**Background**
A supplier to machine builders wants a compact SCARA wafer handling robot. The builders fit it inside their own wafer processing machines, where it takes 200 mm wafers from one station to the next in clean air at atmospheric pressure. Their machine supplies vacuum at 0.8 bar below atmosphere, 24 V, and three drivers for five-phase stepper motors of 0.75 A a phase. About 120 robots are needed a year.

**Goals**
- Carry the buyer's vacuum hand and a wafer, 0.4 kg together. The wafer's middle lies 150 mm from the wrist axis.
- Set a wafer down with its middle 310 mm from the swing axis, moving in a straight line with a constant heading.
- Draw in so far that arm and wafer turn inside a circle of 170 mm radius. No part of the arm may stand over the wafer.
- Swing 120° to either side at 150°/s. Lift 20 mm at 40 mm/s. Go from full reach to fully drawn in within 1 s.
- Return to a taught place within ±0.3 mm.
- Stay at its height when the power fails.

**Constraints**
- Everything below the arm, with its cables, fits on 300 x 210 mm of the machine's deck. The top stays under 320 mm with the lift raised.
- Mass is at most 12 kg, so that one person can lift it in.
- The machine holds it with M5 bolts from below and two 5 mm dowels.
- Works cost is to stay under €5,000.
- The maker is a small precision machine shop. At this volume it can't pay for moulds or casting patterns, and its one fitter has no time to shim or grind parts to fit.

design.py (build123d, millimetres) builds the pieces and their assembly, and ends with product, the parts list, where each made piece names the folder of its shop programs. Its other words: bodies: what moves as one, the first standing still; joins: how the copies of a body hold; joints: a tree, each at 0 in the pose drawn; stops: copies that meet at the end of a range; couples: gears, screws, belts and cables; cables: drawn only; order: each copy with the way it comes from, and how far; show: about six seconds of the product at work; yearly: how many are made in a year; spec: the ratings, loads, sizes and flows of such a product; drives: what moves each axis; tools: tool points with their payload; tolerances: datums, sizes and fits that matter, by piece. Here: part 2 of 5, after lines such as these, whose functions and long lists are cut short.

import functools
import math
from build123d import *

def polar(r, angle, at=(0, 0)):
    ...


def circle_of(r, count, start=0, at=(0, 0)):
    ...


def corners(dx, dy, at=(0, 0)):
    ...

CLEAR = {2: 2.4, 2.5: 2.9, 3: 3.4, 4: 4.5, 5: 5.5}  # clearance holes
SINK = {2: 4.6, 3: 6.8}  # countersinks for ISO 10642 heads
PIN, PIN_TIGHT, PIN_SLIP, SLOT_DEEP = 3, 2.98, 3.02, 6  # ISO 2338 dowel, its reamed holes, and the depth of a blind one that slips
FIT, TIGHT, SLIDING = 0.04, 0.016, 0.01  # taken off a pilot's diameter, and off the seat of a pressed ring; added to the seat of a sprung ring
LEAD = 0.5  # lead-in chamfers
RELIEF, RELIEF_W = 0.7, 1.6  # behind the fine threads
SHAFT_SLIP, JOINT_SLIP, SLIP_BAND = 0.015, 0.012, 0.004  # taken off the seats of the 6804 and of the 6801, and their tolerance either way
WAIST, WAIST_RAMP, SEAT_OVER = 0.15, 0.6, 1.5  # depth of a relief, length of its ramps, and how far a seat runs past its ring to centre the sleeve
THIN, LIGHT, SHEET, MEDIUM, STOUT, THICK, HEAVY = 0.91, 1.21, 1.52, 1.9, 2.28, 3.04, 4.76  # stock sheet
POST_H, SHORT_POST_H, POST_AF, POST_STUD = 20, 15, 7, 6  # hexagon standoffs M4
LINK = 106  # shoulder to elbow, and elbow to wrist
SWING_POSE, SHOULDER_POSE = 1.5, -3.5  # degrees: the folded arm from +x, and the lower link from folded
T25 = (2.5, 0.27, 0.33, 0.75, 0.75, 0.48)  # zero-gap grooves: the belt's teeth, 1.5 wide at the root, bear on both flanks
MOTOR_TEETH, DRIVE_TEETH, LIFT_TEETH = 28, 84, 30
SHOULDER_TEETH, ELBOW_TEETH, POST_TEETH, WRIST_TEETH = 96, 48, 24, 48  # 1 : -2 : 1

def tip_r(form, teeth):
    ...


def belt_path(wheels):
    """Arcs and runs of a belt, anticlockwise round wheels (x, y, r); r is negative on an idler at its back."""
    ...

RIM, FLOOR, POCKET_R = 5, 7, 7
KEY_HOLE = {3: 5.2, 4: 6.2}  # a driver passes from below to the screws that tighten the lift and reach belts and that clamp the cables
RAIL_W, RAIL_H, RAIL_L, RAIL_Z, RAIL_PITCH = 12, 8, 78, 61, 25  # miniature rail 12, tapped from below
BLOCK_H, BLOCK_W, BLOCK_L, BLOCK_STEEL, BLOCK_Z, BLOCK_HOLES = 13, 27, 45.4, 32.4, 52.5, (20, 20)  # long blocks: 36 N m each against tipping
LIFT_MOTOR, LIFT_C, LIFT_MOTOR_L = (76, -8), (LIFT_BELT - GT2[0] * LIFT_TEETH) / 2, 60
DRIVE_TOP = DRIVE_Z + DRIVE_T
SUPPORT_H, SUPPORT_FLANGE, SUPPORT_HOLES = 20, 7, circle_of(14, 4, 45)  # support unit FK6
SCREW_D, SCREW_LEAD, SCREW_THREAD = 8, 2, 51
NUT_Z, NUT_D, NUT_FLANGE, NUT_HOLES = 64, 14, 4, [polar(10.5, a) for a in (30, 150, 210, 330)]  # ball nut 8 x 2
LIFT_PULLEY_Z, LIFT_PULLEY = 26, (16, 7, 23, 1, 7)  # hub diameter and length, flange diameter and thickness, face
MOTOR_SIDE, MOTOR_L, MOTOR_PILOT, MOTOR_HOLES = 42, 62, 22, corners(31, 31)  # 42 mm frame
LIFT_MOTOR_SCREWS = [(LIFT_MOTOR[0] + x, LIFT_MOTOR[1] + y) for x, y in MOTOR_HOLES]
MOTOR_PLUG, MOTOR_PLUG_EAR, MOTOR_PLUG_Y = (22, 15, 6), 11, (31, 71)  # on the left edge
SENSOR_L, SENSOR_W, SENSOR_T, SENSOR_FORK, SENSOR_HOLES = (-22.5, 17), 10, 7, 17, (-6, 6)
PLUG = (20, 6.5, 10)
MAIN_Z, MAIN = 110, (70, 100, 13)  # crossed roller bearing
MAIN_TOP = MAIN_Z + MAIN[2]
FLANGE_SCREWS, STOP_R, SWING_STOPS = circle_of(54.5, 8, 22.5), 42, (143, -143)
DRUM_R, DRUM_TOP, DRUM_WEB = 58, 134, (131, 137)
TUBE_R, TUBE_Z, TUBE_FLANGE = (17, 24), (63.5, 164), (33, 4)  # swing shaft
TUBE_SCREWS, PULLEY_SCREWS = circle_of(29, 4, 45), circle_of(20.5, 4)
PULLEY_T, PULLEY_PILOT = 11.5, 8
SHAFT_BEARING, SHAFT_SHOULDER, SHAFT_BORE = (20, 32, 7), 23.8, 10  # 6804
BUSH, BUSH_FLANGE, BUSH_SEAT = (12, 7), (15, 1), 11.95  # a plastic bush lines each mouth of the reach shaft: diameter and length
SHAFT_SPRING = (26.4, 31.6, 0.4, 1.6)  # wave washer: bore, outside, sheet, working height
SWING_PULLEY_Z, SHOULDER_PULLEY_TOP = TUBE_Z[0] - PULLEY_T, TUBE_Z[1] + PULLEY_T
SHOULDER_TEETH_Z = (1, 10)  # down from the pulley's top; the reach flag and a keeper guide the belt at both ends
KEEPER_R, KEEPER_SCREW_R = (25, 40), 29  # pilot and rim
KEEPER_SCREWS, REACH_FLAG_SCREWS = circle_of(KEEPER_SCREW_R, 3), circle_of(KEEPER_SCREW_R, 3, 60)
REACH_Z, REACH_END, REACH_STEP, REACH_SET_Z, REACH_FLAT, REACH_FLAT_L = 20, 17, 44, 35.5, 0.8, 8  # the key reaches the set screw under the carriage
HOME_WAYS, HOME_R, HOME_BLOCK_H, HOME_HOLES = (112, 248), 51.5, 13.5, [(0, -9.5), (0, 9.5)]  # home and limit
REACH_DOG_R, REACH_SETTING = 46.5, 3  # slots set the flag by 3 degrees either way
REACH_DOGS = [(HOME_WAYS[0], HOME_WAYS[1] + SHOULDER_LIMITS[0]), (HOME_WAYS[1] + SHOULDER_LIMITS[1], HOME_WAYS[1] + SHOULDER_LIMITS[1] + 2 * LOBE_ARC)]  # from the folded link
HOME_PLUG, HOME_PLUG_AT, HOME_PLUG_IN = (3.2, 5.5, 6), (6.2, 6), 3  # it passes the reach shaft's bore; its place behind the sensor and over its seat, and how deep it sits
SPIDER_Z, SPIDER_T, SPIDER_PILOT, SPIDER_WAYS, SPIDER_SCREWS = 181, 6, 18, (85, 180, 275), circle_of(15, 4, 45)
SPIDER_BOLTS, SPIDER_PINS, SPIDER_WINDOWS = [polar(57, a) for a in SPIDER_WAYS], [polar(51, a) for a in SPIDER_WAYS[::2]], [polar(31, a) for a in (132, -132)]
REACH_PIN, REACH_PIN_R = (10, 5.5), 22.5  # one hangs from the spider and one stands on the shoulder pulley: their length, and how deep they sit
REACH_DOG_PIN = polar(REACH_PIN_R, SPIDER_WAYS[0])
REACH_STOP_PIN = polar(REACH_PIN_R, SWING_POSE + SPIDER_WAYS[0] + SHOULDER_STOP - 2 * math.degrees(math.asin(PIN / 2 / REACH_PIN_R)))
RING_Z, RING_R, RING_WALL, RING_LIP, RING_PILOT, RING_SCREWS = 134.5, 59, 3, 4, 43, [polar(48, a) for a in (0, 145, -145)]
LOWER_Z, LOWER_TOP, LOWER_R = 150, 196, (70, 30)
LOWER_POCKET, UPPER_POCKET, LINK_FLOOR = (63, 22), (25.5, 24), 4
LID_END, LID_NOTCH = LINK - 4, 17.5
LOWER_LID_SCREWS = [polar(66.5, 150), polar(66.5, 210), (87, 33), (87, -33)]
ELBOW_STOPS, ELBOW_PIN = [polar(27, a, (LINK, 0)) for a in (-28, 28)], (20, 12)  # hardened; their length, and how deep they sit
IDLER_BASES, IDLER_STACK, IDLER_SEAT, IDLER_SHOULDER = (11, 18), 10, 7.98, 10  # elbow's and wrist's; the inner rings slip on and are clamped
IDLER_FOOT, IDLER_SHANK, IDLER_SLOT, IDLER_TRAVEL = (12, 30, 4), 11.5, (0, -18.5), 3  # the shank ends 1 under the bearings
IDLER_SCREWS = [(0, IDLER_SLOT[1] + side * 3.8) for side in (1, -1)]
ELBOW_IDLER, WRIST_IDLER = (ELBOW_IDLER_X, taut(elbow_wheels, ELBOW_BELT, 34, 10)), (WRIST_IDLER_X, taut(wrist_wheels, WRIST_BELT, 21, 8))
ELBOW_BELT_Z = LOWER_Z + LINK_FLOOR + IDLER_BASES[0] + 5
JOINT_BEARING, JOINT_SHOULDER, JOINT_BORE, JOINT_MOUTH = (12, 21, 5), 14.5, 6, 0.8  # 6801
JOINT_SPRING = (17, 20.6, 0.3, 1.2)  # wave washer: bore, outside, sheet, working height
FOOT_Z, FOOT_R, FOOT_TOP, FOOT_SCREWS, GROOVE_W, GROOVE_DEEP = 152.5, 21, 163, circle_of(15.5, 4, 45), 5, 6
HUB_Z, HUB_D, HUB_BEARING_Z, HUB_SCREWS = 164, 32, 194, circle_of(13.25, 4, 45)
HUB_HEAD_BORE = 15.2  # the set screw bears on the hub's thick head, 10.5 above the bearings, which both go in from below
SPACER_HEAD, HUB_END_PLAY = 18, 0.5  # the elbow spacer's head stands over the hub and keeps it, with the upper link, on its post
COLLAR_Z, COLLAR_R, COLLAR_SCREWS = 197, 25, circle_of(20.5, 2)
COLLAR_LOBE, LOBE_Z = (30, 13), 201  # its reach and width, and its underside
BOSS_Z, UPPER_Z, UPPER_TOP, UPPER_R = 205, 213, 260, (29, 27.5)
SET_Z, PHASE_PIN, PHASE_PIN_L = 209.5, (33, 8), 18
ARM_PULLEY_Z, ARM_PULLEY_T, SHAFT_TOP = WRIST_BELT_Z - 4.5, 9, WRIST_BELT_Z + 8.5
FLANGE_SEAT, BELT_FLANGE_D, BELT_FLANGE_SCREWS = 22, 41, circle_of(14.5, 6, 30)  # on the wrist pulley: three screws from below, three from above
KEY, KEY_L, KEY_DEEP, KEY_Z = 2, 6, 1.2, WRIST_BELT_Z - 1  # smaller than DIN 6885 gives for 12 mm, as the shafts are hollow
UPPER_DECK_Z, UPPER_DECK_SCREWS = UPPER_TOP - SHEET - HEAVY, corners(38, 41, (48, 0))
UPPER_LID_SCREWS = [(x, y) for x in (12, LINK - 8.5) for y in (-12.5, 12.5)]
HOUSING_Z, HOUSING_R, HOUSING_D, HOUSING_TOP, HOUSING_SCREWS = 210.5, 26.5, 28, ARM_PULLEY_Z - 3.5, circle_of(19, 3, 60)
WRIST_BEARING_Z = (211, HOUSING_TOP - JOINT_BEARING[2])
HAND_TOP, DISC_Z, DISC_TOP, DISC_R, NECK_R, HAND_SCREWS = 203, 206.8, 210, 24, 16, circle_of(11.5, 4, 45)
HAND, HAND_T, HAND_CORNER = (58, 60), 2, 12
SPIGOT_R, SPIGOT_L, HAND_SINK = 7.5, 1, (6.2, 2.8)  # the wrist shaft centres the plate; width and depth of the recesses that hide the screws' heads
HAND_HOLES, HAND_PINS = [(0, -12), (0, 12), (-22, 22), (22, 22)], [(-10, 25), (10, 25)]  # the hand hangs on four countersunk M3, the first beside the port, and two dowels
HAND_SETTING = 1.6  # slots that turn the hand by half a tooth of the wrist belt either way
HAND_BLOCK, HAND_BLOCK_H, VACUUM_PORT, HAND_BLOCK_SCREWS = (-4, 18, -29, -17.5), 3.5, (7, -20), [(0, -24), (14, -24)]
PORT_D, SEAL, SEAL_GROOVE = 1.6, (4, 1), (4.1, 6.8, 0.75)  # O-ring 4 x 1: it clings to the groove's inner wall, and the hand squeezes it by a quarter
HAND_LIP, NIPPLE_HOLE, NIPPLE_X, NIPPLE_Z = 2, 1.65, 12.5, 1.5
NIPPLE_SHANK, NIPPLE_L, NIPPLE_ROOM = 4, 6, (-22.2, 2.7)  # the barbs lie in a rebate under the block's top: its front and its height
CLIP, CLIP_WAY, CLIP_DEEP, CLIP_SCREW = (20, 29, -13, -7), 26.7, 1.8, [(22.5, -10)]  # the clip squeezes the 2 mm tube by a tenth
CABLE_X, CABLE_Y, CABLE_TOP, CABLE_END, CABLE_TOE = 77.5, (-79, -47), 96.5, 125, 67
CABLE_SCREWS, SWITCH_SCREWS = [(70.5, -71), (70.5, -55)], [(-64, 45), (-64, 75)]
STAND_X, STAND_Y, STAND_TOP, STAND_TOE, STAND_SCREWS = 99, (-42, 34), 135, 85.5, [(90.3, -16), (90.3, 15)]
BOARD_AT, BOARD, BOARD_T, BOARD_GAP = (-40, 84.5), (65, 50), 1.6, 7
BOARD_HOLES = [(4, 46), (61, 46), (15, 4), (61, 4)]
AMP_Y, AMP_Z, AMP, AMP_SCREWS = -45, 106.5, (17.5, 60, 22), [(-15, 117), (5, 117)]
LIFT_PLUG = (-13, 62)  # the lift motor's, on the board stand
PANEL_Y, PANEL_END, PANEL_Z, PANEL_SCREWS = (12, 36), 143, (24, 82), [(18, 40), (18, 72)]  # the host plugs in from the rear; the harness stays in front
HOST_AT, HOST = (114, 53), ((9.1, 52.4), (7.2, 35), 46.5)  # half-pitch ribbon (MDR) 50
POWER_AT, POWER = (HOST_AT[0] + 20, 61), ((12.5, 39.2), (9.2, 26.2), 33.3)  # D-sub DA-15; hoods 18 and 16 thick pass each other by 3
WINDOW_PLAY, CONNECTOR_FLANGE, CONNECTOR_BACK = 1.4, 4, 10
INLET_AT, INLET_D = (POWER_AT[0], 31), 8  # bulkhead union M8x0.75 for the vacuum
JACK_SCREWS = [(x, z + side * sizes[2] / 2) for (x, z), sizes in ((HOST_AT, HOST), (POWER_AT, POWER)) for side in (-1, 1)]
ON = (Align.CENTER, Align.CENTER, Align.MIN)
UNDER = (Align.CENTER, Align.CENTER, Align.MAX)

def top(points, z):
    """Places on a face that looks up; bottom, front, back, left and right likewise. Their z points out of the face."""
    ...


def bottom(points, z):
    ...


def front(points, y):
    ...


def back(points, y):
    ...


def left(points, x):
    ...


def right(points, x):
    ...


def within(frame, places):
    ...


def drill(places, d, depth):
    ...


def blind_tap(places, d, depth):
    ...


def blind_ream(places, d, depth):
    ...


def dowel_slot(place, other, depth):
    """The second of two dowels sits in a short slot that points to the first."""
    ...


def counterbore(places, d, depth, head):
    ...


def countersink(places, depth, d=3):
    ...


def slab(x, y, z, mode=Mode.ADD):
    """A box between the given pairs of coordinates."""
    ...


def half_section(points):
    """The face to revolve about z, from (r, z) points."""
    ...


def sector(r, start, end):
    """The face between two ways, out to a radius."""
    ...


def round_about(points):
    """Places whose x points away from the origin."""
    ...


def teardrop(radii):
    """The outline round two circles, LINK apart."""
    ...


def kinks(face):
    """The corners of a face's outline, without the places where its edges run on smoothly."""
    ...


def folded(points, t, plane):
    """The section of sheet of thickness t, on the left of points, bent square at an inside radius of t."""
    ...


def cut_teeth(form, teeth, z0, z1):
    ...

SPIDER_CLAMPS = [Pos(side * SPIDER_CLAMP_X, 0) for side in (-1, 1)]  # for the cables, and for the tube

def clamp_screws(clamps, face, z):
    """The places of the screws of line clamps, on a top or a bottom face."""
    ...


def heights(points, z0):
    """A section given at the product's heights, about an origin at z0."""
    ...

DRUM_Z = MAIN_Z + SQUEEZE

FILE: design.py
DRUM = heights([(MAIN[1] / 2, DRUM_Z, LEAD), (DRUM_R, DRUM_Z, LEAD), (DRUM_R, DRUM_TOP, LEAD), (RING_R - RING_WALL - 0.5, DRUM_TOP), (RING_R - RING_WALL - 0.5, DRUM_WEB[1], LEAD),
                (TUBE_R[1], DRUM_WEB[1], LEAD), (TUBE_R[1], DRUM_WEB[0], LEAD), (46, DRUM_WEB[0]), (46, MAIN_TOP), (MAIN[1] / 2, MAIN_TOP)], DRUM_Z)


def make_hub_drum():
    with BuildPart() as drum:
        revolve(half_section(DRUM), Axis.Z)
        blind_tap(bottom(FLANGE_SCREWS, 0), 3, 6.5)
        drill(top(TUBE_SCREWS, DRUM_WEB[1] - DRUM_Z), 3, DRUM_WEB[1] - DRUM_WEB[0])
    return drum.part


TUBE_SEAT = DRUM_WEB[1]
SWING_SHAFT = heights([(TUBE_R[0], TUBE_Z[0], LEAD), (TUBE_R[1] - FIT / 2, TUBE_Z[0], LEAD), (TUBE_R[1] - FIT / 2, TUBE_SEAT), (TUBE_FLANGE[0], TUBE_SEAT, LEAD), (TUBE_FLANGE[0], TUBE_SEAT + TUBE_FLANGE[1], LEAD),
                       (TUBE_R[1], TUBE_SEAT + TUBE_FLANGE[1]), (TUBE_R[1], TUBE_Z[1], LEAD), (TUBE_R[0], TUBE_Z[1], LEAD)], TUBE_Z[0])


def make_swing_shaft():
    with BuildPart() as shaft:
        revolve(half_section(SWING_SHAFT), Axis.Z)
        drill(top(TUBE_SCREWS, TUBE_SEAT + TUBE_FLANGE[1] - TUBE_Z[0]), CLEAR[3], TUBE_FLANGE[1])
        blind_tap(bottom(PULLEY_SCREWS, 0) + top(PULLEY_SCREWS, TUBE_Z[1] - TUBE_Z[0]), 3, 6.5)
    return shaft.part


# In each pair of ball bearings one outer ring is pressed in and carries the weight. The other slides in its seat, and a wave washer
# pushes it away from the first, which takes out the play of both. Sleeve and nut clamp the inner rings; no length is fitted by hand.
def bearing_pulley_section(rim, seat, deep):
    """A pulley on an end of the swing shaft, with the seat of one bearing of the reach shaft."""
    pilot = TUBE_R[0] - FIT / 2
    return [(seat / 2, 0, LEAD), *rim, (pilot, PULLEY_T), (pilot, PULLEY_T + PULLEY_PILOT, LEAD), (14, PULLEY_T + PULLEY_PILOT, LEAD), (14, deep), (seat / 2, deep)]


SWING_SEAT = SHAFT_BEARING[2] + SHAFT_SPRING[3]
SWING_PULLEY = bearing_pulley_section([(tip_r(T25, DRIVE_TEETH), 0), (tip_r(T25, DRIVE_TEETH), PULLEY_T)], SHAFT_BEARING[1] + SLIDING, SWING_SEAT)
SHOULDER_PULLEY = bearing_pulley_section([(KEEPER_R[0], 0, 0.3), (KEEPER_R[0], SHOULDER_TEETH_Z[0]), (tip_r(T25, SHOULDER_TEETH), SHOULDER_TEETH_Z[0], LEAD), (tip_r(T25, SHOULDER_TEETH), SHOULDER_TEETH_Z[1]),
                                          (KEEPER_R[0], SHOULDER_TEETH_Z[1]), (KEEPER_R[0], PULLEY_T, 0.3)], SHAFT_BEARING[1] - TIGHT, SHAFT_BEARING[2])


def make_swing_pulley():
    with BuildPart() as pulley:
        revolve(half_section(SWING_PULLEY), Axis.Z)
        cut_teeth(T25, DRIVE_TEETH, 0, PULLEY_T)
        counterbore(bottom(PULLEY_SCREWS, 0), 3, PULLEY_T, 5)
    return pulley.part


def make_shoulder_pulley():  # upside down
    with BuildPart() as pulley:
        revolve(half_section(SHOULDER_PULLEY), Axis.Z)
        cut_teeth(T25, SHOULDER_TEETH, *SHOULDER_TEETH_Z)
        counterbore(bottom(PULLEY_SCREWS, 0), 3, PULLEY_T, 5)
        drill(bottom(KEEPER_SCREWS + REACH_FLAG_SCREWS, 0), 3, PULLEY_T)
        blind_ream(bottom([(REACH_STOP_PIN[0], -REACH_STOP_PIN[1])], 0), PIN_TIGHT, REACH_PIN[1])
    return pulley.part


def waist(r, z0, z1):
    """The relief of a shaft between two seats of radius r."""
    return [(r, z0), (r - WAIST, z0 + WAIST_RAMP), (r - WAIST, z1 - WAIST_RAMP), (r, z1)]


def undercut(r, shoulder, way):
    """The grinding wheel's run-out, from a shoulder to its seat, which lies above it (1) or below (-1)."""
    return [(r - WAIST, shoulder), (r - WAIST, shoulder + way * WAIST_RAMP), (r, shoulder + 2 * way * WAIST_RAMP)]


REACH_R, REACH_THREAD = SHAFT_BEARING[0] / 2, (REACH_STEP, SWING_PULLEY_Z - 1)  # M20x1 6g, with its relief above: the rings clear its crests
REACH_RELIEF, REACH_JOURNAL, REACH_TOP = (REACH_THREAD[1], REACH_THREAD[1] + RELIEF_W), REACH_R - SHAFT_SLIP / 2, SPIDER_Z + 3
REACH_WAIST = waist(REACH_JOURNAL, SWING_PULLEY_Z + SHAFT_BEARING[2] + SEAT_OVER, SHOULDER_PULLEY_TOP - SHAFT_BEARING[2] - SEAT_OVER)
REACH_UNDERCUT, BUSH_DEEP = undercut(REACH_JOURNAL, SHOULDER_PULLEY_TOP, -1), BUSH[1] - BUSH_FLANGE[1] + LEAD
REACH_SHAFT = heights([(SHAFT_BORE / 2, REACH_Z + BUSH_DEEP), (BUSH_SEAT / 2, REACH_Z + BUSH_DEEP), (BUSH_SEAT / 2, REACH_Z, 0.3), (REACH_END / 2 - FIT / 2, REACH_Z, LEAD), (REACH_END / 2 - FIT / 2, REACH_STEP),
                       (REACH_R, REACH_STEP, RELIEF), (REACH_R, REACH_RELIEF[0]), (REACH_R - RELIEF, REACH_RELIEF[0]), (REACH_R - RELIEF, REACH_RELIEF[1]), (REACH_JOURNAL, REACH_RELIEF[1]), *REACH_WAIST, *REACH_UNDERCUT[::-1],
                       (SHAFT_SHOULDER / 2, SHOULDER_PULLEY_TOP), (SHAFT_SHOULDER / 2, SHOULDER_PULLEY_TOP + 1), (20, SHOULDER_PULLEY_TOP + 1, LEAD), (20, SPIDER_Z, LEAD), (SPIDER_PILOT / 2 - FIT / 2, SPIDER_Z),
                       (SPIDER_PILOT / 2 - FIT / 2, REACH_TOP, LEAD), (BUSH_SEAT / 2, REACH_TOP, 0.3), (BUSH_SEAT / 2, REACH_TOP - BUSH_DEEP), (SHAFT_BORE / 2, REACH_TOP - BUSH_DEEP)], REACH_Z)


def make_reach_shaft():
    with BuildPart() as shaft:
        revolve(half_section(REACH_SHAFT), Axis.Z)
        slab((REACH_END / 2 - REACH_FLAT, REACH_END), (-REACH_END, REACH_END), [REACH_SET_Z - REACH_Z + side * REACH_FLAT_L / 2 for side in (-1, 1)], Mode.SUBTRACT)
        drill(top(SPIDER_SCREWS, SPIDER_Z - REACH_Z), 3, SPIDER_Z - SHOULDER_PULLEY_TOP - 1)
    return shaft.part


REACH_HUB_R = 15
REACH_PULLEY = [(REACH_END / 2, 0, LEAD), (tip_r(T25, DRIVE_TEETH), 0), (tip_r(T25, DRIVE_TEETH), PULLEY_T), (REACH_HUB_R, PULLEY_T), (REACH_HUB_R, REACH_STEP - REACH_Z, LEAD), (REACH_END / 2, REACH_STEP - REACH_Z, LEAD)]


def make_reach_pulley():
    with BuildPart() as pulley:
        revolve(half_section(REACH_PULLEY), Axis.Z)
        cut_teeth(T25, DRIVE_TEETH, 0, PULLEY_T)
        drill(right([(0, REACH_SET_Z - REACH_Z)], REACH_HUB_R), 4, 8)
        drill(bottom(KEEPER_SCREWS, 0), 3, PULLEY_T)
    return pulley.part


def make_belt_keeper():  # under the reach pulley and under the shoulder pulley
    with BuildPart() as keeper:
        with BuildSketch():
            Circle(KEEPER_R[1])
            Circle(KEEPER_R[0] + 0.1, mode=Mode.SUBTRACT)
        extrude(amount=-LIGHT)
        drill(top(KEEPER_SCREWS, 0), CLEAR[3], LIGHT)
    return keeper.part


def make_reach_flag():  # it is also the elbow belt's upper flange
    with BuildPart() as flag:
        with BuildSketch():
            Circle(KEEPER_R[1])
            add([sector(REACH_DOG_R, SWING_POSE + start, SWING_POSE + end) for start, end in REACH_DOGS])
            Circle(KEEPER_R[0] + 0.1, mode=Mode.SUBTRACT)
            with Locations(*round_about(REACH_FLAG_SCREWS)):
                SlotCenterToCenter(REACH_SETTING, CLEAR[3], rotation=90, mode=Mode.SUBTRACT)
        extrude(amount=LIGHT)
    return flag.part


SHOULDER_RING = heights([(RING_R - RING_WALL, RING_Z, LEAD), (RING_R, RING_Z, LEAD), (RING_R, LOWER_Z), (RING_PILOT - FIT, LOWER_Z), (RING_PILOT - FIT, LOWER_Z + 2, LEAD), (RING_PILOT - 2, LOWER_Z + 2),
                         (RING_PILOT - 2, LOWER_Z - RING_LIP, LEAD), (RING_R - RING_WALL, LOWER_Z - RING_LIP)], RING_Z)


def make_shoulder_ring():
    with BuildPart() as ring:
        revolve(half_section(SHOULDER_RING), Axis.Z)
        drill(top(RING_SCREWS, LOWER_Z - RING_Z), 3, RING_LIP)
    return ring.part


# ================================================================ lower link and elbow
HOMES = [Rot(0, 0, way) * Pos(HOME_R, 0) for way in HOME_WAYS]


def make_lower_link():  # origin: the shoulder's axis, at the underside
    high, seat = LOWER_TOP - LOWER_Z, SPIDER_Z - LOWER_Z
    with BuildPart() as link:
        extrude(teardrop(LOWER_R), high)
        slab((-2 * LOWER_R[0], LID_END + 0.3), (-LOWER_R[0], LOWER_R[0]), (high - STOUT, high), Mode.SUBTRACT)  # the lid lies flush
        with BuildSketch(mode=Mode.PRIVATE) as room:  # two bosses stay for the lid's screws
            add(teardrop(LOWER_POCKET))
            with Locations(*LOWER_LID_SCREWS[2:]):
                Circle(4, mode=Mode.SUBTRACT)
            fillet(kinks(room.face()), 6)
        extrude(Pos(0, 0, seat) * room.sketch, high, mode=Mode.SUBTRACT)
        with BuildSketch(Plane.XY.offset(LINK_FLOOR)) as pocket:  # and three pillars for the spider
            add(room.sketch)
            with Locations(*[Rot(0, 0, way) * Pos(LOWER_POCKET[0], 0) for way in SPIDER_WAYS]):
                RectangleRounded(2 * (LOWER_POCKET[0] - REACH_DOG_R - 1), 16, 5, mode=Mode.SUBTRACT)
            fillet(kinks(pocket.face()), 6)
        extrude(amount=high, mode=Mode.SUBTRACT)
        drill(top([(0, 0)], LINK_FLOOR), 2 * RING_PILOT, LINK_FLOOR)
        drill(top([(LINK, 0)], LINK_FLOOR), 2 * FOOT_R, LOWER_Z + LINK_FLOOR - FOOT_Z)
        drill(top(RING_SCREWS, LINK_FLOOR), CLEAR[3], LINK_FLOOR)
        drill(within(Pos(LINK, 0), bottom(FOOT_SCREWS, 0)), CLEAR[3], LINK_FLOOR)
        drill(within(Pos(*ELBOW_IDLER), top(IDLER_SCREWS, LINK_FLOOR)), 3, LINK_FLOOR)
        drill([home * place for home in HOMES for place in top(HOME_HOLES, LINK_FLOOR)], 3, LINK_FLOOR)
        blind_tap(top(SPIDER_BOLTS, seat), 4, 7.5)
        blind_ream(top(SPIDER_PINS, seat), PIN_TIGHT, 5)
        blind_tap(top(LOWER_LID_SCREWS, high - STOUT), 2.5, 5)
        blind_ream(top(ELBOW_STOPS, high), PIN_TIGHT, ELBOW_PIN[1])
    return link.part


def make_lower_lid():
    with BuildPart() as lid:
        with BuildSketch():
            add(teardrop([r - 0.3 for r in LOWER_R]))
            with Locations((LID_END, 0)):
                Rectangle(LINK, LINK, align=(Align.MIN, Align.CENTER), mode=Mode.SUBTRACT)
            with Locations((LINK, 0)):
                Circle(LID_NOTCH, mode=Mode.SUBTRACT)
        extrude(amount=STOUT)
        drill(top(LOWER_LID_SCREWS, STOUT), CLEAR[2.5], STOUT)
    return lid.part


def make_spider():
    with BuildPart() as spider:
        with BuildSketch() as outline:
            Polygon(*[Vector(polar(62, way)) + Vector(polar(side, way + 90)) for way in SPIDER_WAYS for side in (-8, 8)], (26, -14), (26, 14), align=None)
            fillet(outline.vertices(), 4)
            with Locations(*SPIDER_WINDOWS):
                Circle(7, mode=Mode.SUBTRACT)
        extrude(amount=SPIDER_T)
        drill(top([(0, 0)], SPIDER_T), SPIDER_PILOT, SPIDER_T)
        drill(top(SPIDER_SCREWS, SPIDER_T), CLEAR[3], SPIDER_T)
        drill(top(SPIDER_BOLTS, SPIDER_T), CLEAR[4], SPIDER_T)
        drill(clamp_screws(SPIDER_CLAMPS, top, SPIDER_T), 3, SPIDER_T)
        drill(top([REACH_DOG_PIN], SPIDER_T), PIN_TIGHT, SPIDER_T)
        first, second = top(SPIDER_PINS, SPIDER_T)
        drill([first], PIN_SLIP, SPIDER_T)
        dowel_slot(second, first, SPIDER_T)
    return spider.part


def idler_post(base):  # it slides on its foot to tighten the belt; both screws stand inside the belt's loop
    wide, long, thick = IDLER_FOOT
    with BuildPart() as post:
        slab((-wide / 2, wide / 2), (-long, wide / 2), (0, thick))
        chamfer(post.edges().filter_by(Axis.Z), 2)
        Cylinder(IDLER_SHANK / 2, base - 1, align=ON)
        Cylinder(IDLER_SHOULDER / 2, base, align=ON)
        Cylinder(IDLER_SEAT / 2, base + IDLER_STACK - 0.2, align=ON)
        with BuildSketch():
            with Locations(IDLER_SLOT):
                SlotCenterToCenter(math.dist(*IDLER_SCREWS) + 2 * IDLER_TRAVEL, CLEAR[3], rotation=90)
        extrude(amount=thick, mode=Mode.SUBTRACT)
        blind_tap(top([(0, 0)], base + IDLER_STACK - 0.2), 4, 8.5)
    return post.part


def make_idler_post():
    return idler_post(IDLER_BASES[0])

def make_tall_idler_post():
    return idler_post(IDLER_BASES[1])


JOINT_R, JOINT_THREAD = JOINT_BEARING[0] / 2, (ARM_PULLEY_Z + ARM_PULLEY_T - 0.5, SHAFT_TOP)  # M12x1 6g, with its relief below: the rings clear its crests
JOINT_RELIEF, JOINT_JOURNAL = (JOINT_THREAD[0] - RELIEF_W, JOINT_THREAD[0]), JOINT_R - JOINT_SLIP / 2
SHAFT_END = [(JOINT_JOURNAL, JOINT_RELIEF[0]), (JOINT_R - RELIEF, JOINT_RELIEF[0]), (JOINT_R - RELIEF, JOINT_THREAD[0]), (JOINT_R, JOINT_THREAD[0]), (JOINT_R, SHAFT_TOP, RELIEF), (JOINT_BORE / 2, SHAFT_TOP, JOINT_MOUTH)]
POST_HUB, WRIST_HUB = (8.2, 8), (FLANGE_SEAT / 2, ARM_PULLEY_Z - HOUSING_TOP)  # radius and length, under the pulleys' rims
POST_WAISTS = [waist(JOINT_JOURNAL, low + JOINT_BEARING[2] + SEAT_OVER, high - SEAT_OVER) for low, high in ((HUB_Z, HUB_BEARING_Z), (HUB_BEARING_Z, ARM_PULLEY_Z - POST_HUB[1]))]
POST_UNDERCUT = undercut(JOINT_JOURNAL, HUB_Z, 1)
ELBOW_POST = heights([(JOINT_BORE / 2 + 3, FOOT_Z), (FOOT_R - FIT / 2, FOOT_Z, LEAD), (FOOT_R - FIT / 2, FOOT_TOP, LEAD), (JOINT_SHOULDER / 2, FOOT_TOP), (JOINT_SHOULDER / 2, HUB_Z),
                      *POST_UNDERCUT, *POST_WAISTS[0], *POST_WAISTS[1], *SHAFT_END, (JOINT_BORE / 2, FOOT_TOP - 1), (JOINT_BORE / 2 + 3, FOOT_TOP - 4)], FOOT_Z)


def keyseat(z):
    with BuildSketch(Plane.YZ.offset(JOINT_R - KEY_DEEP)) as seat:
        with Locations((0, z)):
            SlotOverall(KEY_L, KEY, rotation=90)
    extrude(seat.sketch, KEY, mode=Mode.SUBTRACT)


def make_elbow_post():
    with BuildPart() as post:
        revolve(half_section(ELBOW_POST), Axis.Z)
        slab((-FOOT_R, 0), (-GROOVE_W / 2, GROOVE_W / 2), (0, GROOVE_DEEP), Mode.SUBTRACT)  # way for the vacuum tube
        drill(bottom(FOOT_SCREWS, 0), 3, FOOT_TOP - FOOT_Z)
        keyseat(KEY_Z - FOOT_Z)
    return post.part


HUB_TEETH_Z = (HUB_Z, ELBOW_BELT_Z + 5)
JOINT_SEAT, JOINT_SLIDE, JOINT_NECK = (JOINT_BEARING[1] - TIGHT) / 2, (JOINT_BEARING[1] + SLIDING) / 2, 9
HUB_SPRING_Z, WRIST_SPRING_Z, HUB_HEAD_Z = HUB_Z + JOINT_BEARING[2], WRIST_BEARING_Z[0] + JOINT_BEARING[2], HUB_BEARING_Z + JOINT_BEARING[2]
ELBOW_HUB = heights([(JOINT_SLIDE, HUB_Z, LEAD), (tip_r(T25, ELBOW_TEETH), HUB_Z), (tip_r(T25, ELBOW_TEETH), HUB_TEETH_Z[1], LEAD), (HUB_D / 2 - FIT / 2, HUB_TEETH_Z[1]), (HUB_D / 2 - FIT / 2, UPPER_Z, 0.3),
                     (HUB_HEAD_BORE / 2, UPPER_Z, 0.3), (HUB_HEAD_BORE / 2, HUB_HEAD_Z + 1), (JOINT_NECK, HUB_HEAD_Z + 1), (JOINT_NECK, HUB_HEAD_Z), (JOINT_SEAT, HUB_HEAD_Z), (JOINT_SEAT, HUB_BEARING_Z),
                     (JOINT_SLIDE, HUB_BEARING_Z - LEAD)], HUB_Z)


def make_elbow_hub():
    with BuildPart() as hub:
        revolve(half_section(ELBOW_HUB), Axis.Z)
        cut_teeth(T25, ELBOW_TEETH, HUB_TEETH_Z[0] - HUB_Z, HUB_TEETH_Z[1] - HUB_Z)
        blind_tap(top(HUB_SCREWS, UPPER_Z - HUB_Z), 2.5, 5.5)
    return hub.part


def make_belt_flange():
    with BuildPart() as flange:
        with BuildSketch():
            Circle(BELT_FLANGE_D / 2)
            Circle(FLANGE_SEAT / 2 + 0.1, mode=Mode.SUBTRACT)
        extrude(amount=THIN)
        drill(top(BELT_FLANGE_SCREWS[::2], THIN), CLEAR[3], THIN)
    return flange.part


SPACER_BORE = JOINT_BEARING[0] + 0.2


def spacer_section(length, bore=SPACER_BORE, outside=JOINT_SHOULDER):
    return [(bore / 2, 0, 0.3), (outside / 2, 0), (outside / 2, length), (bore / 2, length, 0.3)]


# The spacer lies between a bearing and its pulley, the sleeves between two inner rings, so that each nut clamps a solid stack.
SPACER_STEP, SPACER_TOP = UPPER_Z + HUB_END_PLAY, ARM_PULLEY_Z - POST_HUB[1]
ELBOW_SPACER = heights([(SPACER_BORE / 2, HUB_HEAD_Z, 0.3), (JOINT_SHOULDER / 2, HUB_HEAD_Z), (JOINT_SHOULDER / 2, SPACER_STEP), (SPACER_HEAD / 2, SPACER_STEP), (SPACER_HEAD / 2, SPACER_TOP),
                        (SPACER_BORE / 2, SPACER_TOP, 0.3)], HUB_HEAD_Z)
ELBOW_SLEEVE, WRIST_SLEEVE = (spacer_section(high - low - JOINT_BEARING[2]) for low, high in ((HUB_Z, HUB_BEARING_Z), WRIST_BEARING_Z))
REACH_SLEEVE = spacer_section(SHOULDER_PULLEY_TOP - SWING_PULLEY_Z - 2 * SHAFT_BEARING[2], SHAFT_BEARING[0] + 0.6, SHAFT_SHOULDER)
HUB_SLEEVE = spacer_section(HUB_BEARING_Z - HUB_SPRING_Z - JOINT_SPRING[3], 2 * JOINT_NECK, JOINT_BEARING[1] - 0.1)  # between the elbow's wave washer and its pressed outer ring


def make_hub_sleeve():
    with BuildPart() as sleeve:
        revolve(half_section(HUB_SLEEVE), Axis.Z)
    return sleeve.part


def make_reach_sleeve():
    with BuildPart() as sleeve:
        revolve(half_section(REACH_SLEEVE), Axis.Z)
    return sleeve.part


def make_elbow_sleeve():
    with BuildPart() as sleeve:
        revolve(half_section(ELBOW_SLEEVE), Axis.Z)
    return sleeve.part


def make_wrist_sleeve():
    with BuildPart() as sleeve:
        revolve(half_section(WRIST_SLEEVE), Axis.Z)
    return sleeve.part


def make_elbow_spacer():
    with BuildPart() as spacer:
        revolve(half_section(ELBOW_SPACER), Axis.Z)
    return spacer.part


KEYWAY_TO, PULLEY_BORE, NOSE_R = JOINT_R + 1, JOINT_R + 0.015, 7.5  # the nose bears on the inner ring only
POST_PULLEY = [(PULLEY_BORE, -POST_HUB[1], 0.3), (POST_HUB[0], -POST_HUB[1], 0.3), (POST_HUB[0], 0), (tip_r(T25, POST_TEETH), 0), (tip_r(T25, POST_TEETH), ARM_PULLEY_T), (PULLEY_BORE, ARM_PULLEY_T, 0.3)]
WRIST_PULLEY = [(PULLEY_BORE, -WRIST_HUB[1], 0.3), (NOSE_R, -WRIST_HUB[1]), (NOSE_R, LEAD - WRIST_HUB[1]), (WRIST_HUB[0], LEAD - WRIST_HUB[1], 0.3), (WRIST_HUB[0], 1),
                (tip_r(T25, WRIST_TEETH), 1), (tip_r(T25, WRIST_TEETH), ARM_PULLEY_T - 1), (WRIST_HUB[0], ARM_PULLEY_T - 1), (WRIST_HUB[0], ARM_PULLEY_T, 0.3), (PULLEY_BORE, ARM_PULLEY_T, 0.3)]


def make_post_pulley():
    with BuildPart() as pulley:
        revolve(half_section(POST_PULLEY), Axis.Z)
        cut_teeth(T25, POST_TEETH, 0, ARM_PULLEY_T)
        slab((0, KEYWAY_TO), (-KEY / 2, KEY / 2), (-POST_HUB[1], ARM_PULLEY_T), Mode.SUBTRACT)
    return pulley.part


def make_wrist_pulley():
    with BuildPart() as pulley:
        revolve(half_section(WRIST_PULLEY), Axis.Z)
        cut_teeth(T25, WRIST_TEETH, 1, ARM_PULLEY_T - 1)
        drill(top(BELT_FLANGE_SCREWS, ARM_PULLEY_T), 3, ARM_PULLEY_T)
        slab((0, KEYWAY_TO), (-KEY / 2, KEY / 2), (-WRIST_HUB[1], ARM_PULLEY_T), Mode.SUBTRACT)
    return pulley.part


def make_elbow_collar():  # its lobe meets one of the two stop pins
    high = BOSS_Z - COLLAR_Z
    with BuildPart() as collar:
        Cylinder(COLLAR_R, high, align=ON)
        with BuildSketch(Plane.XY.offset(LOBE_Z - COLLAR_Z)) as outline:
            Circle(COLLAR_R)
            with Locations((COLLAR_LOBE[0], 0)):
                RectangleRounded(COLLAR_R, COLLAR_LOBE[1], 1, align=(Align.MAX, Align.CENTER))
            fillet(kinks(outline.face()), 3.5)
        extrude(amount=BOSS_Z - LOBE_Z)
        drill(top([(0, 0)], high), HUB_D + 0.2, high)
        drill(top(COLLAR_SCREWS, high), 3, high)
    return collar.part


# ================================================================ upper link and wrist
def make_upper_link():  # origin: the elbow's axis, at the underside
    high, boss = UPPER_TOP - SHEET - UPPER_Z, UPPER_Z - BOSS_Z
    with BuildPart() as link:
        extrude(teardrop(UPPER_R), high)
        Cylinder(UPPER_R[0], boss, align=UNDER)
        extrude(Pos(0, 0, UPPER_DECK_Z - UPPER_Z) * teardrop(UPPER_POCKET), high, mode=Mode.SUBTRACT)
        with BuildSketch(Plane.XY.offset(LINK_FLOOR)) as pocket:  # four ribs stay for the deck
            add(teardrop(UPPER_POCKET))
            with Locations(*[(x, y + math.copysign(2.5, y)) for x, y in UPPER_DECK_SCREWS]):
                Circle(5.5, mode=Mode.SUBTRACT)
            fillet(kinks(pocket.face()), 5)
        extrude(amount=high, mode=Mode.SUBTRACT)
        drill(bottom([(0, 0)], -boss), HUB_D, boss)
        drill(top([(0, 0)], LINK_FLOOR), 20.5, LINK_FLOOR)
        drill(top([(LINK, 0)], LINK_FLOOR), HOUSING_D, LINK_FLOOR)
        drill(top(HUB_SCREWS, LINK_FLOOR), CLEAR[2.5], LINK_FLOOR)
        drill(top(COLLAR_SCREWS, LINK_FLOOR), CLEAR[3], LINK_FLOOR + boss)
        drill(within(Pos(LINK, 0), top(HOUSING_SCREWS, LINK_FLOOR)), 3, LINK_FLOOR)
        drill(within(Pos(*WRIST_IDLER), top(IDLER_SCREWS, LINK_FLOOR)), 3, LINK_FLOOR)
        drill(top([PHASE_PIN], LINK_FLOOR), PIN_TIGHT, LINK_FLOOR)
        blind_tap(top(UPPER_DECK_SCREWS, UPPER_DECK_Z - UPPER_Z), 3, 6.5)
        drill(back([(0, SET_Z - UPPER_Z)], UPPER_R[0]), 5, UPPER_R[0] - HUB_D / 2 + 1)
    return link.part


def make_upper_deck():  # it closes the link's section and takes the lid's screws
    with BuildPart() as deck:
        with BuildSketch():
            add(teardrop([r - 0.5 for r in UPPER_POCKET]))
            with Locations((LINK / 2, 0)):
                SlotCenterToCenter(LINK + 14, 14, mode=Mode.SUBTRACT)
                SlotCenterToCenter(40, 28, mode=Mode.SUBTRACT)
        extrude(amount=HEAVY)
        countersink(top(UPPER_DECK_SCREWS, HEAVY), HEAVY)
        drill(top(UPPER_LID_SCREWS, HEAVY), 3, HEAVY)
    return deck.part


def make_upper_lid():
    with BuildPart() as lid:
        extrude(teardrop([r - 0.5 for r in UPPER_R]), SHEET)
        drill(top(UPPER_LID_SCREWS, SHEET), CLEAR[3], SHEET)
    return lid.part


WRIST_HOUSING = heights([(JOINT_SLIDE, HOUSING_Z, LEAD), (HOUSING_R, HOUSING_Z, 0.3), (HOUSING_R, UPPER_Z), (HOUSING_D / 2 - FIT / 2, UPPER_Z), (HOUSING_D / 2 - FIT / 2, HOUSING_TOP, LEAD), (JOINT_SEAT, HOUSING_TOP, LEAD),
                         (JOINT_SEAT, WRIST_BEARING_Z[1]), (JOINT_NECK, WRIST_BEARING_Z[1]), (JOINT_NECK, WRIST_SPRING_Z + JOINT_SPRING[3]), (JOINT_SLIDE, WRIST_SPRING_Z + JOINT_SPRING[3])], HOUSING_Z)


def make_wrist_housing():
    with BuildPart() as housing:
        revolve(half_section(WRIST_HOUSING), Axis.Z)
        countersink(bottom(HOUSING_SCREWS, 0), UPPER_Z - HOUSING_Z)
    return housing.part


SPIGOT_Z = DISC_Z - SPIGOT_L
WRIST_WAIST, WRIST_UNDERCUT = waist(JOINT_JOURNAL, WRIST_SPRING_Z + SEAT_OVER, WRIST_BEARING_Z[1] - SEAT_OVER), undercut(JOINT_JOURNAL, WRIST_BEARING_Z[0], 1)
WRIST_SHAFT = heights([(SPIGOT_R - 1, SPIGOT_Z), (SPIGOT_R - FIT / 2, SPIGOT_Z, 0.3), (SPIGOT_R - FIT / 2, DISC_Z), (DISC_R, DISC_Z, 0.3), (DISC_R, DISC_TOP, 0.3), (JOINT_SHOULDER / 2, DISC_TOP),
                       (JOINT_SHOULDER / 2, WRIST_BEARING_Z[0]), *WRIST_UNDERCUT, *WRIST_WAIST, *SHAFT_END, (JOINT_BORE / 2, SPIGOT_Z + 4)], SPIGOT_Z)


def make_wrist_shaft():
    with BuildPart() as shaft:
        revolve(half_section(WRIST_SHAFT), Axis.Z)
        drill(bottom(HAND_SCREWS, SPIGOT_L), 3, DISC_TOP - DISC_Z)
        keyseat(KEY_Z - SPIGOT_Z)
    return shaft.part


def make_hand_plate():  # origin: the wrist's axis, at the plate's top. Only the seal stands out of its underside
    neck = DISC_Z - HAND_TOP
    with BuildPart() as plate:
        Box(*HAND, HAND_T, align=UNDER)
        chamfer(plate.edges().filter_by(Axis.Z).group_by(Axis.Y)[0], HAND_CORNER)
        Cylinder(NECK_R, neck, align=ON)
        drill(top([(0, 0)], neck), 2 * SPIGOT_R, neck)
        slab((0, NECK_R + 1), (-GROOVE_W / 2, GROOVE_W / 2), (0, neck), Mode.SUBTRACT)  # way for the vacuum tube
        for wide, deep in ((CLEAR[3], HAND_T + neck), HAND_SINK):
            with BuildSketch(Plane.XY.offset(-HAND_T)):
                with Locations(*round_about(HAND_SCREWS)):
                    SlotCenterToCenter(HAND_SETTING, wide, rotation=90)
            extrude(amount=deep, mode=Mode.SUBTRACT)
        with BuildSketch(Plane.XY.offset(-HAND_T)):
            with Locations(VACUUM_PORT):
                Circle(SEAL_GROOVE[1] / 2)
                Circle(SEAL_GROOVE[0] / 2, mode=Mode.SUBTRACT)
        extrude(amount=SEAL_GROOVE[2], mode=Mode.SUBTRACT)
        drill(top([VACUUM_PORT], 0), PORT_D, HAND_T)
        countersink(bottom(HAND_BLOCK_SCREWS + CLIP_SCREW, -HAND_T), HAND_T, 2)
        drill(bottom(HAND_HOLES, -HAND_T), 3, HAND_T + neck)
        drill(top(HAND_PINS, 0), PIN_SLIP, HAND_T)
    return plate.part


def make_hand_block():  # it leads the vacuum down to the hand
    x0, x1, y0, y1 = HAND_BLOCK
    with BuildPart() as block:
        slab((x0, x1), (y0, y1), (0, HAND_BLOCK_H))
        slab((x0, x1), (y0, y0 + HAND_LIP), (0, HAND_LIP), Mode.SUBTRACT)
        with BuildSketch():
            with Locations((NIPPLE_X, NIPPLE_ROOM[0])):
                RectangleRounded(x1 - x0, y1 - y0, 1.3, align=(Align.MIN, Align.MIN))
        extrude(amount=NIPPLE_ROOM[1], mode=Mode.SUBTRACT)
        drill(bottom(HAND_BLOCK_SCREWS, 0), 2, HAND_BLOCK_H)  # tapped right through
        drill(bottom([VACUUM_PORT], 0), 1.2, NIPPLE_Z)
        drill(right([(VACUUM_PORT[1], NIPPLE_Z)], NIPPLE_X), NIPPLE_HOLE, NIPPLE_X - VACUUM_PORT[0] + 1)
    return block.part


def make_tube_clip():
    x0, x1, y0, y1 = CLIP
    with BuildPart() as clip:
        slab((x0, x1), (y0, y1), (0, HAND_BLOCK_H))
        slab((CLIP_WAY - 1.3, CLIP_WAY + 1.3), (y0, y1), (0, CLIP_DEEP), Mode.SUBTRACT)
        drill(bottom(CLIP_SCREW, 0), 2, HAND_BLOCK_H)
    return clip.part


# ================================================================ brackets and board
def make_cable_bracket():  # origin: on the pocket's floor
    high = CABLE_TOP - FLOOR - SHEET
    with BuildPart() as bracket:
        section = folded([(CABLE_TOE, 0), (CABLE_X + SHEET, 0), (CABLE_X + SHEET, high), (CABLE_END, high)], SHEET, Plane.XZ.offset(-CABLE_Y[0]))
        extrude(section, CABLE_Y[1] - CABLE_Y[0], dir=(0, 1, 0))
        drill(top(CABLE_SCREWS, SHEET), CLEAR[3], SHEET)
        drill(left([(y, z - FLOOR) for y, z in SWITCH_SCREWS], CABLE_X), CLEAR[3], SHEET)
    return bracket.part


STAND_TAPS = [(y, z - FLOOR) for y, z in [(BOARD_AT[0] + u, BOARD_AT[1] + v) for u, v in BOARD_HOLES] + PANEL_SCREWS + [(LIFT_PLUG[0], LIFT_PLUG[1] - MOTOR_PLUG_EAR)]]
STAND_KEY_HOLES = [(x, y) for x, y in LIFT_MOTOR_SCREWS if x > STAND_TOE]


def make_board_stand():  # origin: on the pocket's floor
    def own(points):
        return [(y, z - FLOOR) for y, z in points]
    face, narrow = STAND_X + THICK, (-29, 20)
    with BuildPart() as stand:
        extrude(folded([(STAND_TOE, 0), (face, 0), (face, 20)], THICK, Plane.XZ.offset(-narrow[0])), narrow[1] - narrow[0], dir=(0, 1, 0))
        with BuildSketch(Plane.YZ.offset(STAND_X)):
            Polygon((narrow[0], 20), (narrow[1], 20), (STAND_Y[1], 45), (STAND_Y[1], STAND_TOP - FLOOR), (STAND_Y[0], STAND_TOP - FLOOR), (STAND_Y[0], 70), (narrow[0], 45), align=None)
        extrude(amount=THICK)
        drill(top([LIFT_MOTOR], THICK), LIFT_PULLEY[2] + 2, THICK)  # room for the lift motor's pulley
        drill(top(STAND_SCREWS, THICK), CLEAR[3], THICK)
        drill(top(STAND_KEY_HOLES, THICK), KEY_HOLE[3], THICK)
        drill(right(own(AMP_SCREWS), face), CLEAR[3], THICK)
        drill(right(STAND_TAPS, face), 3, THICK)
    return stand.part


def make_connector_panel():  # origin: on the board stand's face, under the panel
    def own(points):
        return [(x - STAND_X - THICK, z - PANEL_Z[0]) for x, z in points]
    with BuildPart() as panel:
        extrude(folded([(PANEL_END - STAND_X - THICK, PANEL_Y[1]), (0, PANEL_Y[1]), (0, PANEL_Y[0])], SHEET, Plane.XY), PANEL_Z[1] - PANEL_Z[0], dir=(0, 0, 1))
        with BuildSketch(Plane.XZ.offset(-PANEL_Y[1])):
            for at, (_, shell, _) in zip(own([HOST_AT, POWER_AT]), (HOST, POWER)):
                with Locations(at):
                    RectangleRounded(*(size + WINDOW_PLAY for size in shell), 1.5)
        extrude(amount=SHEET, mode=Mode.SUBTRACT)
        drill(back(own(JACK_SCREWS), PANEL_Y[1]), CLEAR[2.5], SHEET)
        drill(back(own([INLET_AT]), PANEL_Y[1]), INLET_D + 0.4, SHEET)
        drill(right([(y, z - PANEL_Z[0]) for y, z in PANEL_SCREWS], SHEET), CLEAR[3], SHEET)
    return panel.part


def make_interface_board():
    with BuildPart() as board:
        Box(*BOARD, BOARD_T, align=Align.MIN)
        drill(top(BOARD_HOLES, BOARD_T), 3.2, BOARD_T)
    return board.part


# ================================================================ bought parts
def hexagon(af, z0, z1, mode=Mode.ADD):
    extrude(Face(Wire.make_polygon([(*p, z0) for p in circle_of(af / math.sqrt(3), 6)])), z1 - z0, dir=(0, 0, 1), mode=mode)


def round_bar(d, z0, z1, mode=Mode.ADD):
    with Locations((0, 0, z0)):
        Cylinder(d / 2, z1 - z0, align=ON, mode=mode)


@functools.cache
def make_screw(name):
    """ISO 4762, 7380, 7045, 10642 and 4026 screws, by their catalogue name."""
    kind, size = name.split()
    d, length = map(float, size[1:].split("x"))
    r, key = d / 2, {2: 1.5, 2.5: 2, 3: 2.5, 4: 3, 5: 4}[d]
    cap, pan, dome = {2: 1.9, 2.5: 2.25, 3: 2.75, 4: 3.5, 5: 4.25}[d], {2: 2, 2.5: 2.5, 3: 2.8}.get(d, d), 0.8 * d
    sunk = SINK.get(d, 0) / 2
    head, high = {"ISO4762": ([(r, 0), (cap, 0), (cap, d, 0.1 * d)], d),
                  "ISO7380": ([(r, 0), (2.85, 0), (2.85, 0.3), (2.3, 1.1), (1.4, 1.65)], 1.65),
                  "ISO7045": ([(r, 0), (pan, 0), (pan, 0.45 * dome), (0.85 * pan, 0.75 * dome), (0.5 * pan, dome)], dome),
                  "ISO10642": ([(r, r - sunk), (sunk - 0.04, -0.04), (sunk - 0.04, 0)], 0),
                  "ISO4026": ([(r, 0)], 0)}[kind]
    with BuildPart() as screw:
        revolve(half_section([(0, -length), (r, -length, 0.12 * d), *head, (0, high)]), Axis.Z)
        if kind == "ISO7045":
            slab((-0.5 * d, 0.5 * d), (-0.12 * d, 0.12 * d), (0.4 * high, high), Mode.SUBTRACT)
            slab((-0.12 * d, 0.12 * d), (-0.5 * d, 0.5 * d), (0.4 * high, high), Mode.SUBTRACT)
        else:
            hexagon({"ISO4762": key, "ISO4026": d / 2}.get(kind, round(2 * d / 3, 1)), high - 0.42 * d, high, Mode.SUBTRACT)
    return screw.part


@functools.cache
def make_ring(bore, outside, width):
    """Washers and spacers."""
    with BuildPart() as ring:
        round_bar(outside, 0, width)
        round_bar(bore, 0, width, Mode.SUBTRACT)
    return ring.part


@functools.cache
def make_pin(length, d=PIN):
    with BuildPart() as pin:
        round_bar(d, 0, length)
        chamfer(pin.edges().filter_by(GeomType.CIRCLE), d / 10)
    return pin.part


def make_wave_washer(bore, outside, t, high):  # three waves, at its working height
    def edge(d):
        return Edge.make_spline([(*polar(d / 2, way), (high - t) / 2 * (1 + math.cos(math.radians(3 * way)))) for way in range(0, 360, 10)], periodic=True)
    with BuildPart() as washer:
        extrude(Face.make_surface_from_curves(edge(bore), edge(outside)), t, dir=(0, 0, 1))
    return washer.part


def make_seal():
    with BuildPart() as seal:
        Torus(sum(SEAL) / 2, SEAL[1] / 2)
    return seal.part


@functools.cache
def make_bearing_ring(size, outer):
    bore, outside, width = size
    split = bore + 0.32 * (outside - bore)
    with BuildPart() as ring:
        points = [(split / 2 + 0.2, 0), (outside / 2, 0, 0.3), (outside / 2, width, 0.3), (split / 2 + 0.2, width)] if outer else [(bore / 2, 0, 0.3), (split / 2, 0), (split / 2, width), (bore / 2, width, 0.3)]
        revolve(half_section(points), Axis.Z)
    return ring.part


def make_main_ring(outer):
    p, h, c = 42.1, 3.46, MAIN[2] / 2
    with BuildPart() as ring:
        if outer:
            revolve(half_section([(p + 0.25, 0), (MAIN[1] / 2, 0, 0.65), (MAIN[1] / 2, MAIN[2], 0.65), (p + 0.25, MAIN[2]), (p + 0.25, c + h), (p + 0.25 + h, c), (p + 0.25, c - h)]), Axis.Z)
        else:
            revolve(half_section([(MAIN[0] / 2, 0, 0.65), (p - 0.25, 0), (p - 0.25, c - h), (p, c - h), (p + h, c), (p, c + h), (p - 0.25, c + h), (p - 0.25, MAIN[2]), (MAIN[0] / 2, MAIN[2], 0.65)]), Axis.Z)
    return ring.part


def make_hex_nut(d, af, high):
    with BuildPart() as nut:
        hexagon(af, 0, high)
        round_bar(d, 0, high, Mode.SUBTRACT)
    return nut.part


def make_shaft_nut():  # its nose bears on the inner ring only
    with BuildPart() as nut:
        hexagon(26, -6, -1)
        round_bar(SHAFT_SHOULDER, -1, 0)
        round_bar(SHAFT_BEARING[0], -6, 0, Mode.SUBTRACT)
    return nut.part


@functools.cache
def make_standoff(high):
    with BuildPart() as post:
        hexagon(POST_AF, 0, high)
        round_bar(4, -POST_STUD, 0)
        round_bar(4, high - 9, high, Mode.SUBTRACT)
    return post.part


def make_key():
    with BuildPart() as key:
        with BuildSketch(Plane.YZ):
            SlotOverall(KEY_L, KEY, rotation=90)
        extrude(amount=KEY)
    return key.part


def rail_section(play):
    w, n, h = RAIL_W / 2 + play, RAIL_W / 2 - 1 + play, RAIL_H
    side = [(w, play), (w, -0.45 * h), (n, -0.58 * h), (n, -0.68 * h), (w, -0.8 * h), (w, -h - play)]
    return Face(Wire.make_polygon([*side, *[(-x, y) for x, y in side[::-1]]]))


def make_rail():  # along z, seated on y = 0
    with BuildPart() as rail:
        extrude(rail_section(0), RAIL_L / 2, both=True)
        drill(back([(0, k * RAIL_PITCH) for k in (-1, 0, 1)], 0), 4, 6)
    return rail.part


def make_rail_block():
    with BuildPart() as block:
        slab((-BLOCK_W / 2, BLOCK_W / 2), (-BLOCK_H, -3), (-BLOCK_STEEL / 2, BLOCK_STEEL / 2))
        slab((0.4 - BLOCK_W / 2, BLOCK_W / 2 - 0.4), (0.5 - BLOCK_H, -3), (-BLOCK_L / 2, BLOCK_L / 2))  # end caps
        extrude(rail_section(0.15), BLOCK_L / 2, both=True, mode=Mode.SUBTRACT)
        drill(front(corners(*BLOCK_HOLES), -BLOCK_H), 3, 3.5)
    return block.part


def make_ball_screw():  # origin: the shoulder on the support unit
    end = LIFT_PULLEY_Z - 16 - DRIVE_TOP - SUPPORT_H
    with BuildPart() as screw:
        revolve(half_section([(0, end), (2.5, end, 0.3), (2.5, -SUPPORT_H - 6), (3, -SUPPORT_H - 6), (3, 0), (SCREW_D / 2, 0), (SCREW_D / 2, SCREW_THREAD, LEAD), (0, SCREW_THREAD)]), Axis.Z)
        slab((2, 3), (-3, 3), (end, end + 16), Mode.SUBTRACT)
    return screw.part


def make_ball_nut():
    with BuildPart() as nut:
        round_bar(27, -NUT_FLANGE, 0)
        slab((-14, 14), (-9, 9), (-NUT_FLANGE, 0), Mode.INTERSECT)
        round_bar(NUT_D, 0, 12)
        round_bar(SCREW_D + 0.4, -NUT_FLANGE, 12, Mode.SUBTRACT)
        drill(top(NUT_HOLES, 0), CLEAR[3], NUT_FLANGE)
    return nut.part


def make_support_housing():
    with BuildPart() as housing:
        round_bar(36, 0, SUPPORT_FLANGE)
        slab((-14, 14), (-14, 14), (0, SUPPORT_FLANGE), Mode.INTERSECT)
        round_bar(22, 0, SUPPORT_H - 1)
        round_bar(9.7, 0, SUPPORT_H, Mode.SUBTRACT)
        round_bar(12.2, 3.9, 16.1, Mode.SUBTRACT)
        drill(top(SUPPORT_HOLES, SUPPORT_FLANGE), CLEAR[3], SUPPORT_FLANGE)
    return housing.part


def make_support_sleeve():  # the inner rings and collars of its two angular contact bearings
    with BuildPart() as sleeve:
        round_bar(9.5, -1, SUPPORT_H)
        round_bar(12.1, 4, 16)
        round_bar(6, -1, SUPPORT_H, Mode.SUBTRACT)
    return sleeve.part


def motor_flange(high):
    with BuildSketch() as square:
        Rectangle(MOTOR_SIDE, MOTOR_SIDE)
        chamfer(square.vertices(), 3.5)
    extrude(square.sketch, high)


def motor_face(shaft):
    round_bar(MOTOR_PILOT, -2, 0)
    round_bar(shaft + 0.2, -2, 10, Mode.SUBTRACT)
    drill(bottom(MOTOR_HOLES, 0), 3, 6)


def make_geared_motor():  # shaft down, face on z = 0, the leads' ear toward -x
    r, cap = MOTOR_SIDE / 2, MOTOR_L - 14
    with BuildPart() as motor:
        motor_flange(8)
        round_bar(MOTOR_SIDE, 8, 23)  # gearhead
        round_bar(MOTOR_SIDE - 2, 23, cap)
        for z0, z1 in ((24, cap - 0.4), (cap, MOTOR_L)):  # stator and rear cap
            with BuildSketch(Plane.XY.offset(z0)):
                Circle(r + 0.4)
                with Locations((-r / 2 - 0.5, 0)):
                    RectangleRounded(r + 1, 28, 3)
            extrude(amount=z1 - z0)
        drill(top([(-17.5, -9.5), (-17.5, 9.5)], MOTOR_L), 6, 2.5)
        with Locations(*top([(-17.5, -9.5), (-17.5, 9.5)], MOTOR_L - 2.5)):
            Cylinder(2.3, 1.8, align=ON)  # the cap's screws
        motor_face(8)
    return motor.part


def make_lift_motor():
    with BuildPart() as motor:
        motor_flange(33)
        round_bar(MOTOR_SIDE - 1, 33, LIFT_MOTOR_L)  # brake
        chamfer(motor.edges().sort_by(Axis.Z)[-1], 1)
        motor_face(5)
    return motor.part


def make_motor_shaft(d, length):
    with BuildPart() as shaft:
        round_bar(d, -length, 9.8)
        slab((d / 2 - 0.5, d), (-d, d), (-length, -7), Mode.SUBTRACT)
    return shaft.part


def make_flanged_pulley(form, teeth, sizes, bore):  # the hub's end on z = 0
    hub, hub_l, flange, t, face = sizes
    with BuildPart() as pulley:
        round_bar(2 * tip_r(form, teeth), hub_l + t, hub_l + t + face)
        cut_teeth(form, teeth, hub_l + t, hub_l + t + face)
        round_bar(hub, 0, hub_l)
        round_bar(flange, hub_l, hub_l + t)
        round_bar(flange, hub_l + t + face, hub_l + 2 * t + face)
        round_bar(bore, 0, hub_l + 2 * t + face, Mode.SUBTRACT)
        drill(right([(0, hub_l / 2)], hub / 2), 3, hub / 2)
    return pulley.part


def make_belt(form, width, wheels, phases):
    """A toothed belt round its wheels; phases: the angle of a groove on each pulley."""
    pitch, land, thick, depth, mouth, floor = form
    path = belt_path(wheels)
    length = sum(arc + run for _, _, arc, run in path)

    def point(s, h):
        s %= length
        for (x, y, r), start, arc, run in path:
            if s <= arc + run + 1e-9:
                a, on = start + min(s, arc) / r, max(s - arc, 0)
                return (x + (r + h) * math.cos(a) - on * math.sin(a), y + (r + h) * math.sin(a) + on * math.cos(a), -width / 2)
            s -= arc + run
    seated, outside, s = [], [], 0
    for ((_, _, r), start, arc, run), phase in zip(path, [*phases, None]):
        if phase is not None:
            first = (math.radians(phase) - start) * r % pitch
            seated += [s + first + k * pitch for k in range(int((arc - first) / pitch) + 1)]
        outside += [Edge.make_three_point_arc(*[point(s + f * arc, thick) for f in (0, 0.5, 1)]), Edge.make_line(point(s + arc, thick), point(s + arc + run, thick))]
        s += arc + run
    teeth = [a + (b - a) * k / round((b - a) / pitch) for a, b in zip(seated, seated[1:] + [seated[0] + length]) for k in range(round((b - a) / pitch))]
    tooth = [(-mouth, -land), (-floor - 0.02, 0.05 - land - depth), (floor + 0.02, 0.05 - land - depth), (mouth, -land)]
    with BuildPart() as belt:
        extrude(Face(Wire(outside), [Wire.make_polygon([point(s + u, h) for s in teeth for u, h in tooth])]), width, dir=(0, 0, 1))
    return belt.part


def make_slot_sensor(length, holes, d, fork=SENSOR_FORK):  # along x, seated on y = 0, the beam across x = 0
    with BuildPart() as sensor:
        slab(length, (0, SENSOR_T), (-SENSOR_W / 2, SENSOR_W / 2))
        for side in (-1, 1):
            slab((2.2 * side, 6.5 * side), (SENSOR_T, fork), (-3, 3))
        slab((SENSOR_L[0] - 6, SENSOR_L[0]), (2.5, 4.5), (-3.5, 3.5))  # the plug's tongue
        drill(front([(x, 0) for x in holes], 0), d, SENSOR_T)
    return sensor.part


def make_sensor_plug():  # where it sits on the sensor
    x0, x1 = SENSOR_L[0] - PLUG[0], SENSOR_L[0]
    with BuildPart() as plug:
        slab((x0, x1), (0.3, 0.3 + PLUG[1]), (-PLUG[2] / 2, PLUG[2] / 2))
        slab((x1 - 6, x1), (2.5, 4.5), (-3.5, 3.5), Mode.SUBTRACT)
        slab((x0 + 4, x0 + 7.5), (0, 1), (-3.5, 3.5), Mode.SUBTRACT)
        slab((x1 - 9, x1), (0, 1.1), (-0.8, 0.8), Mode.SUBTRACT)  # key
        slab((x1 - 3.5, x1), (0, 2), (4, 6), Mode.SUBTRACT)
    return plug.part

def make_home_sensor():  # it hangs from z = 0, its slot open toward -x
    with BuildPart() as sensor:
        slab((-4, 4), (-13, 13), (-3, 0))
        slab((-10.5, 4), (-4, 4), (-13, 0))
        slab((-10.5, -3), (-4, 4), (-9.5, -3.5), Mode.SUBTRACT)
        drill(top(HOME_HOLES, 0), 3.2, 3)
        with Locations((HOME_PLUG_AT[0], 0, -HOME_PLUG_AT[1] - HOME_PLUG_IN)):  # the socket
            Box(HOME_PLUG[0] + 1.6, HOME_PLUG[1] + 1.6, 2 * HOME_PLUG_IN, align=ON)
        add(Pos(HOME_PLUG_AT[0], 0, -HOME_PLUG_AT[1]) * Rot(180, 0, 0) * make_home_plug(), mode=Mode.SUBTRACT)
    return sensor.part
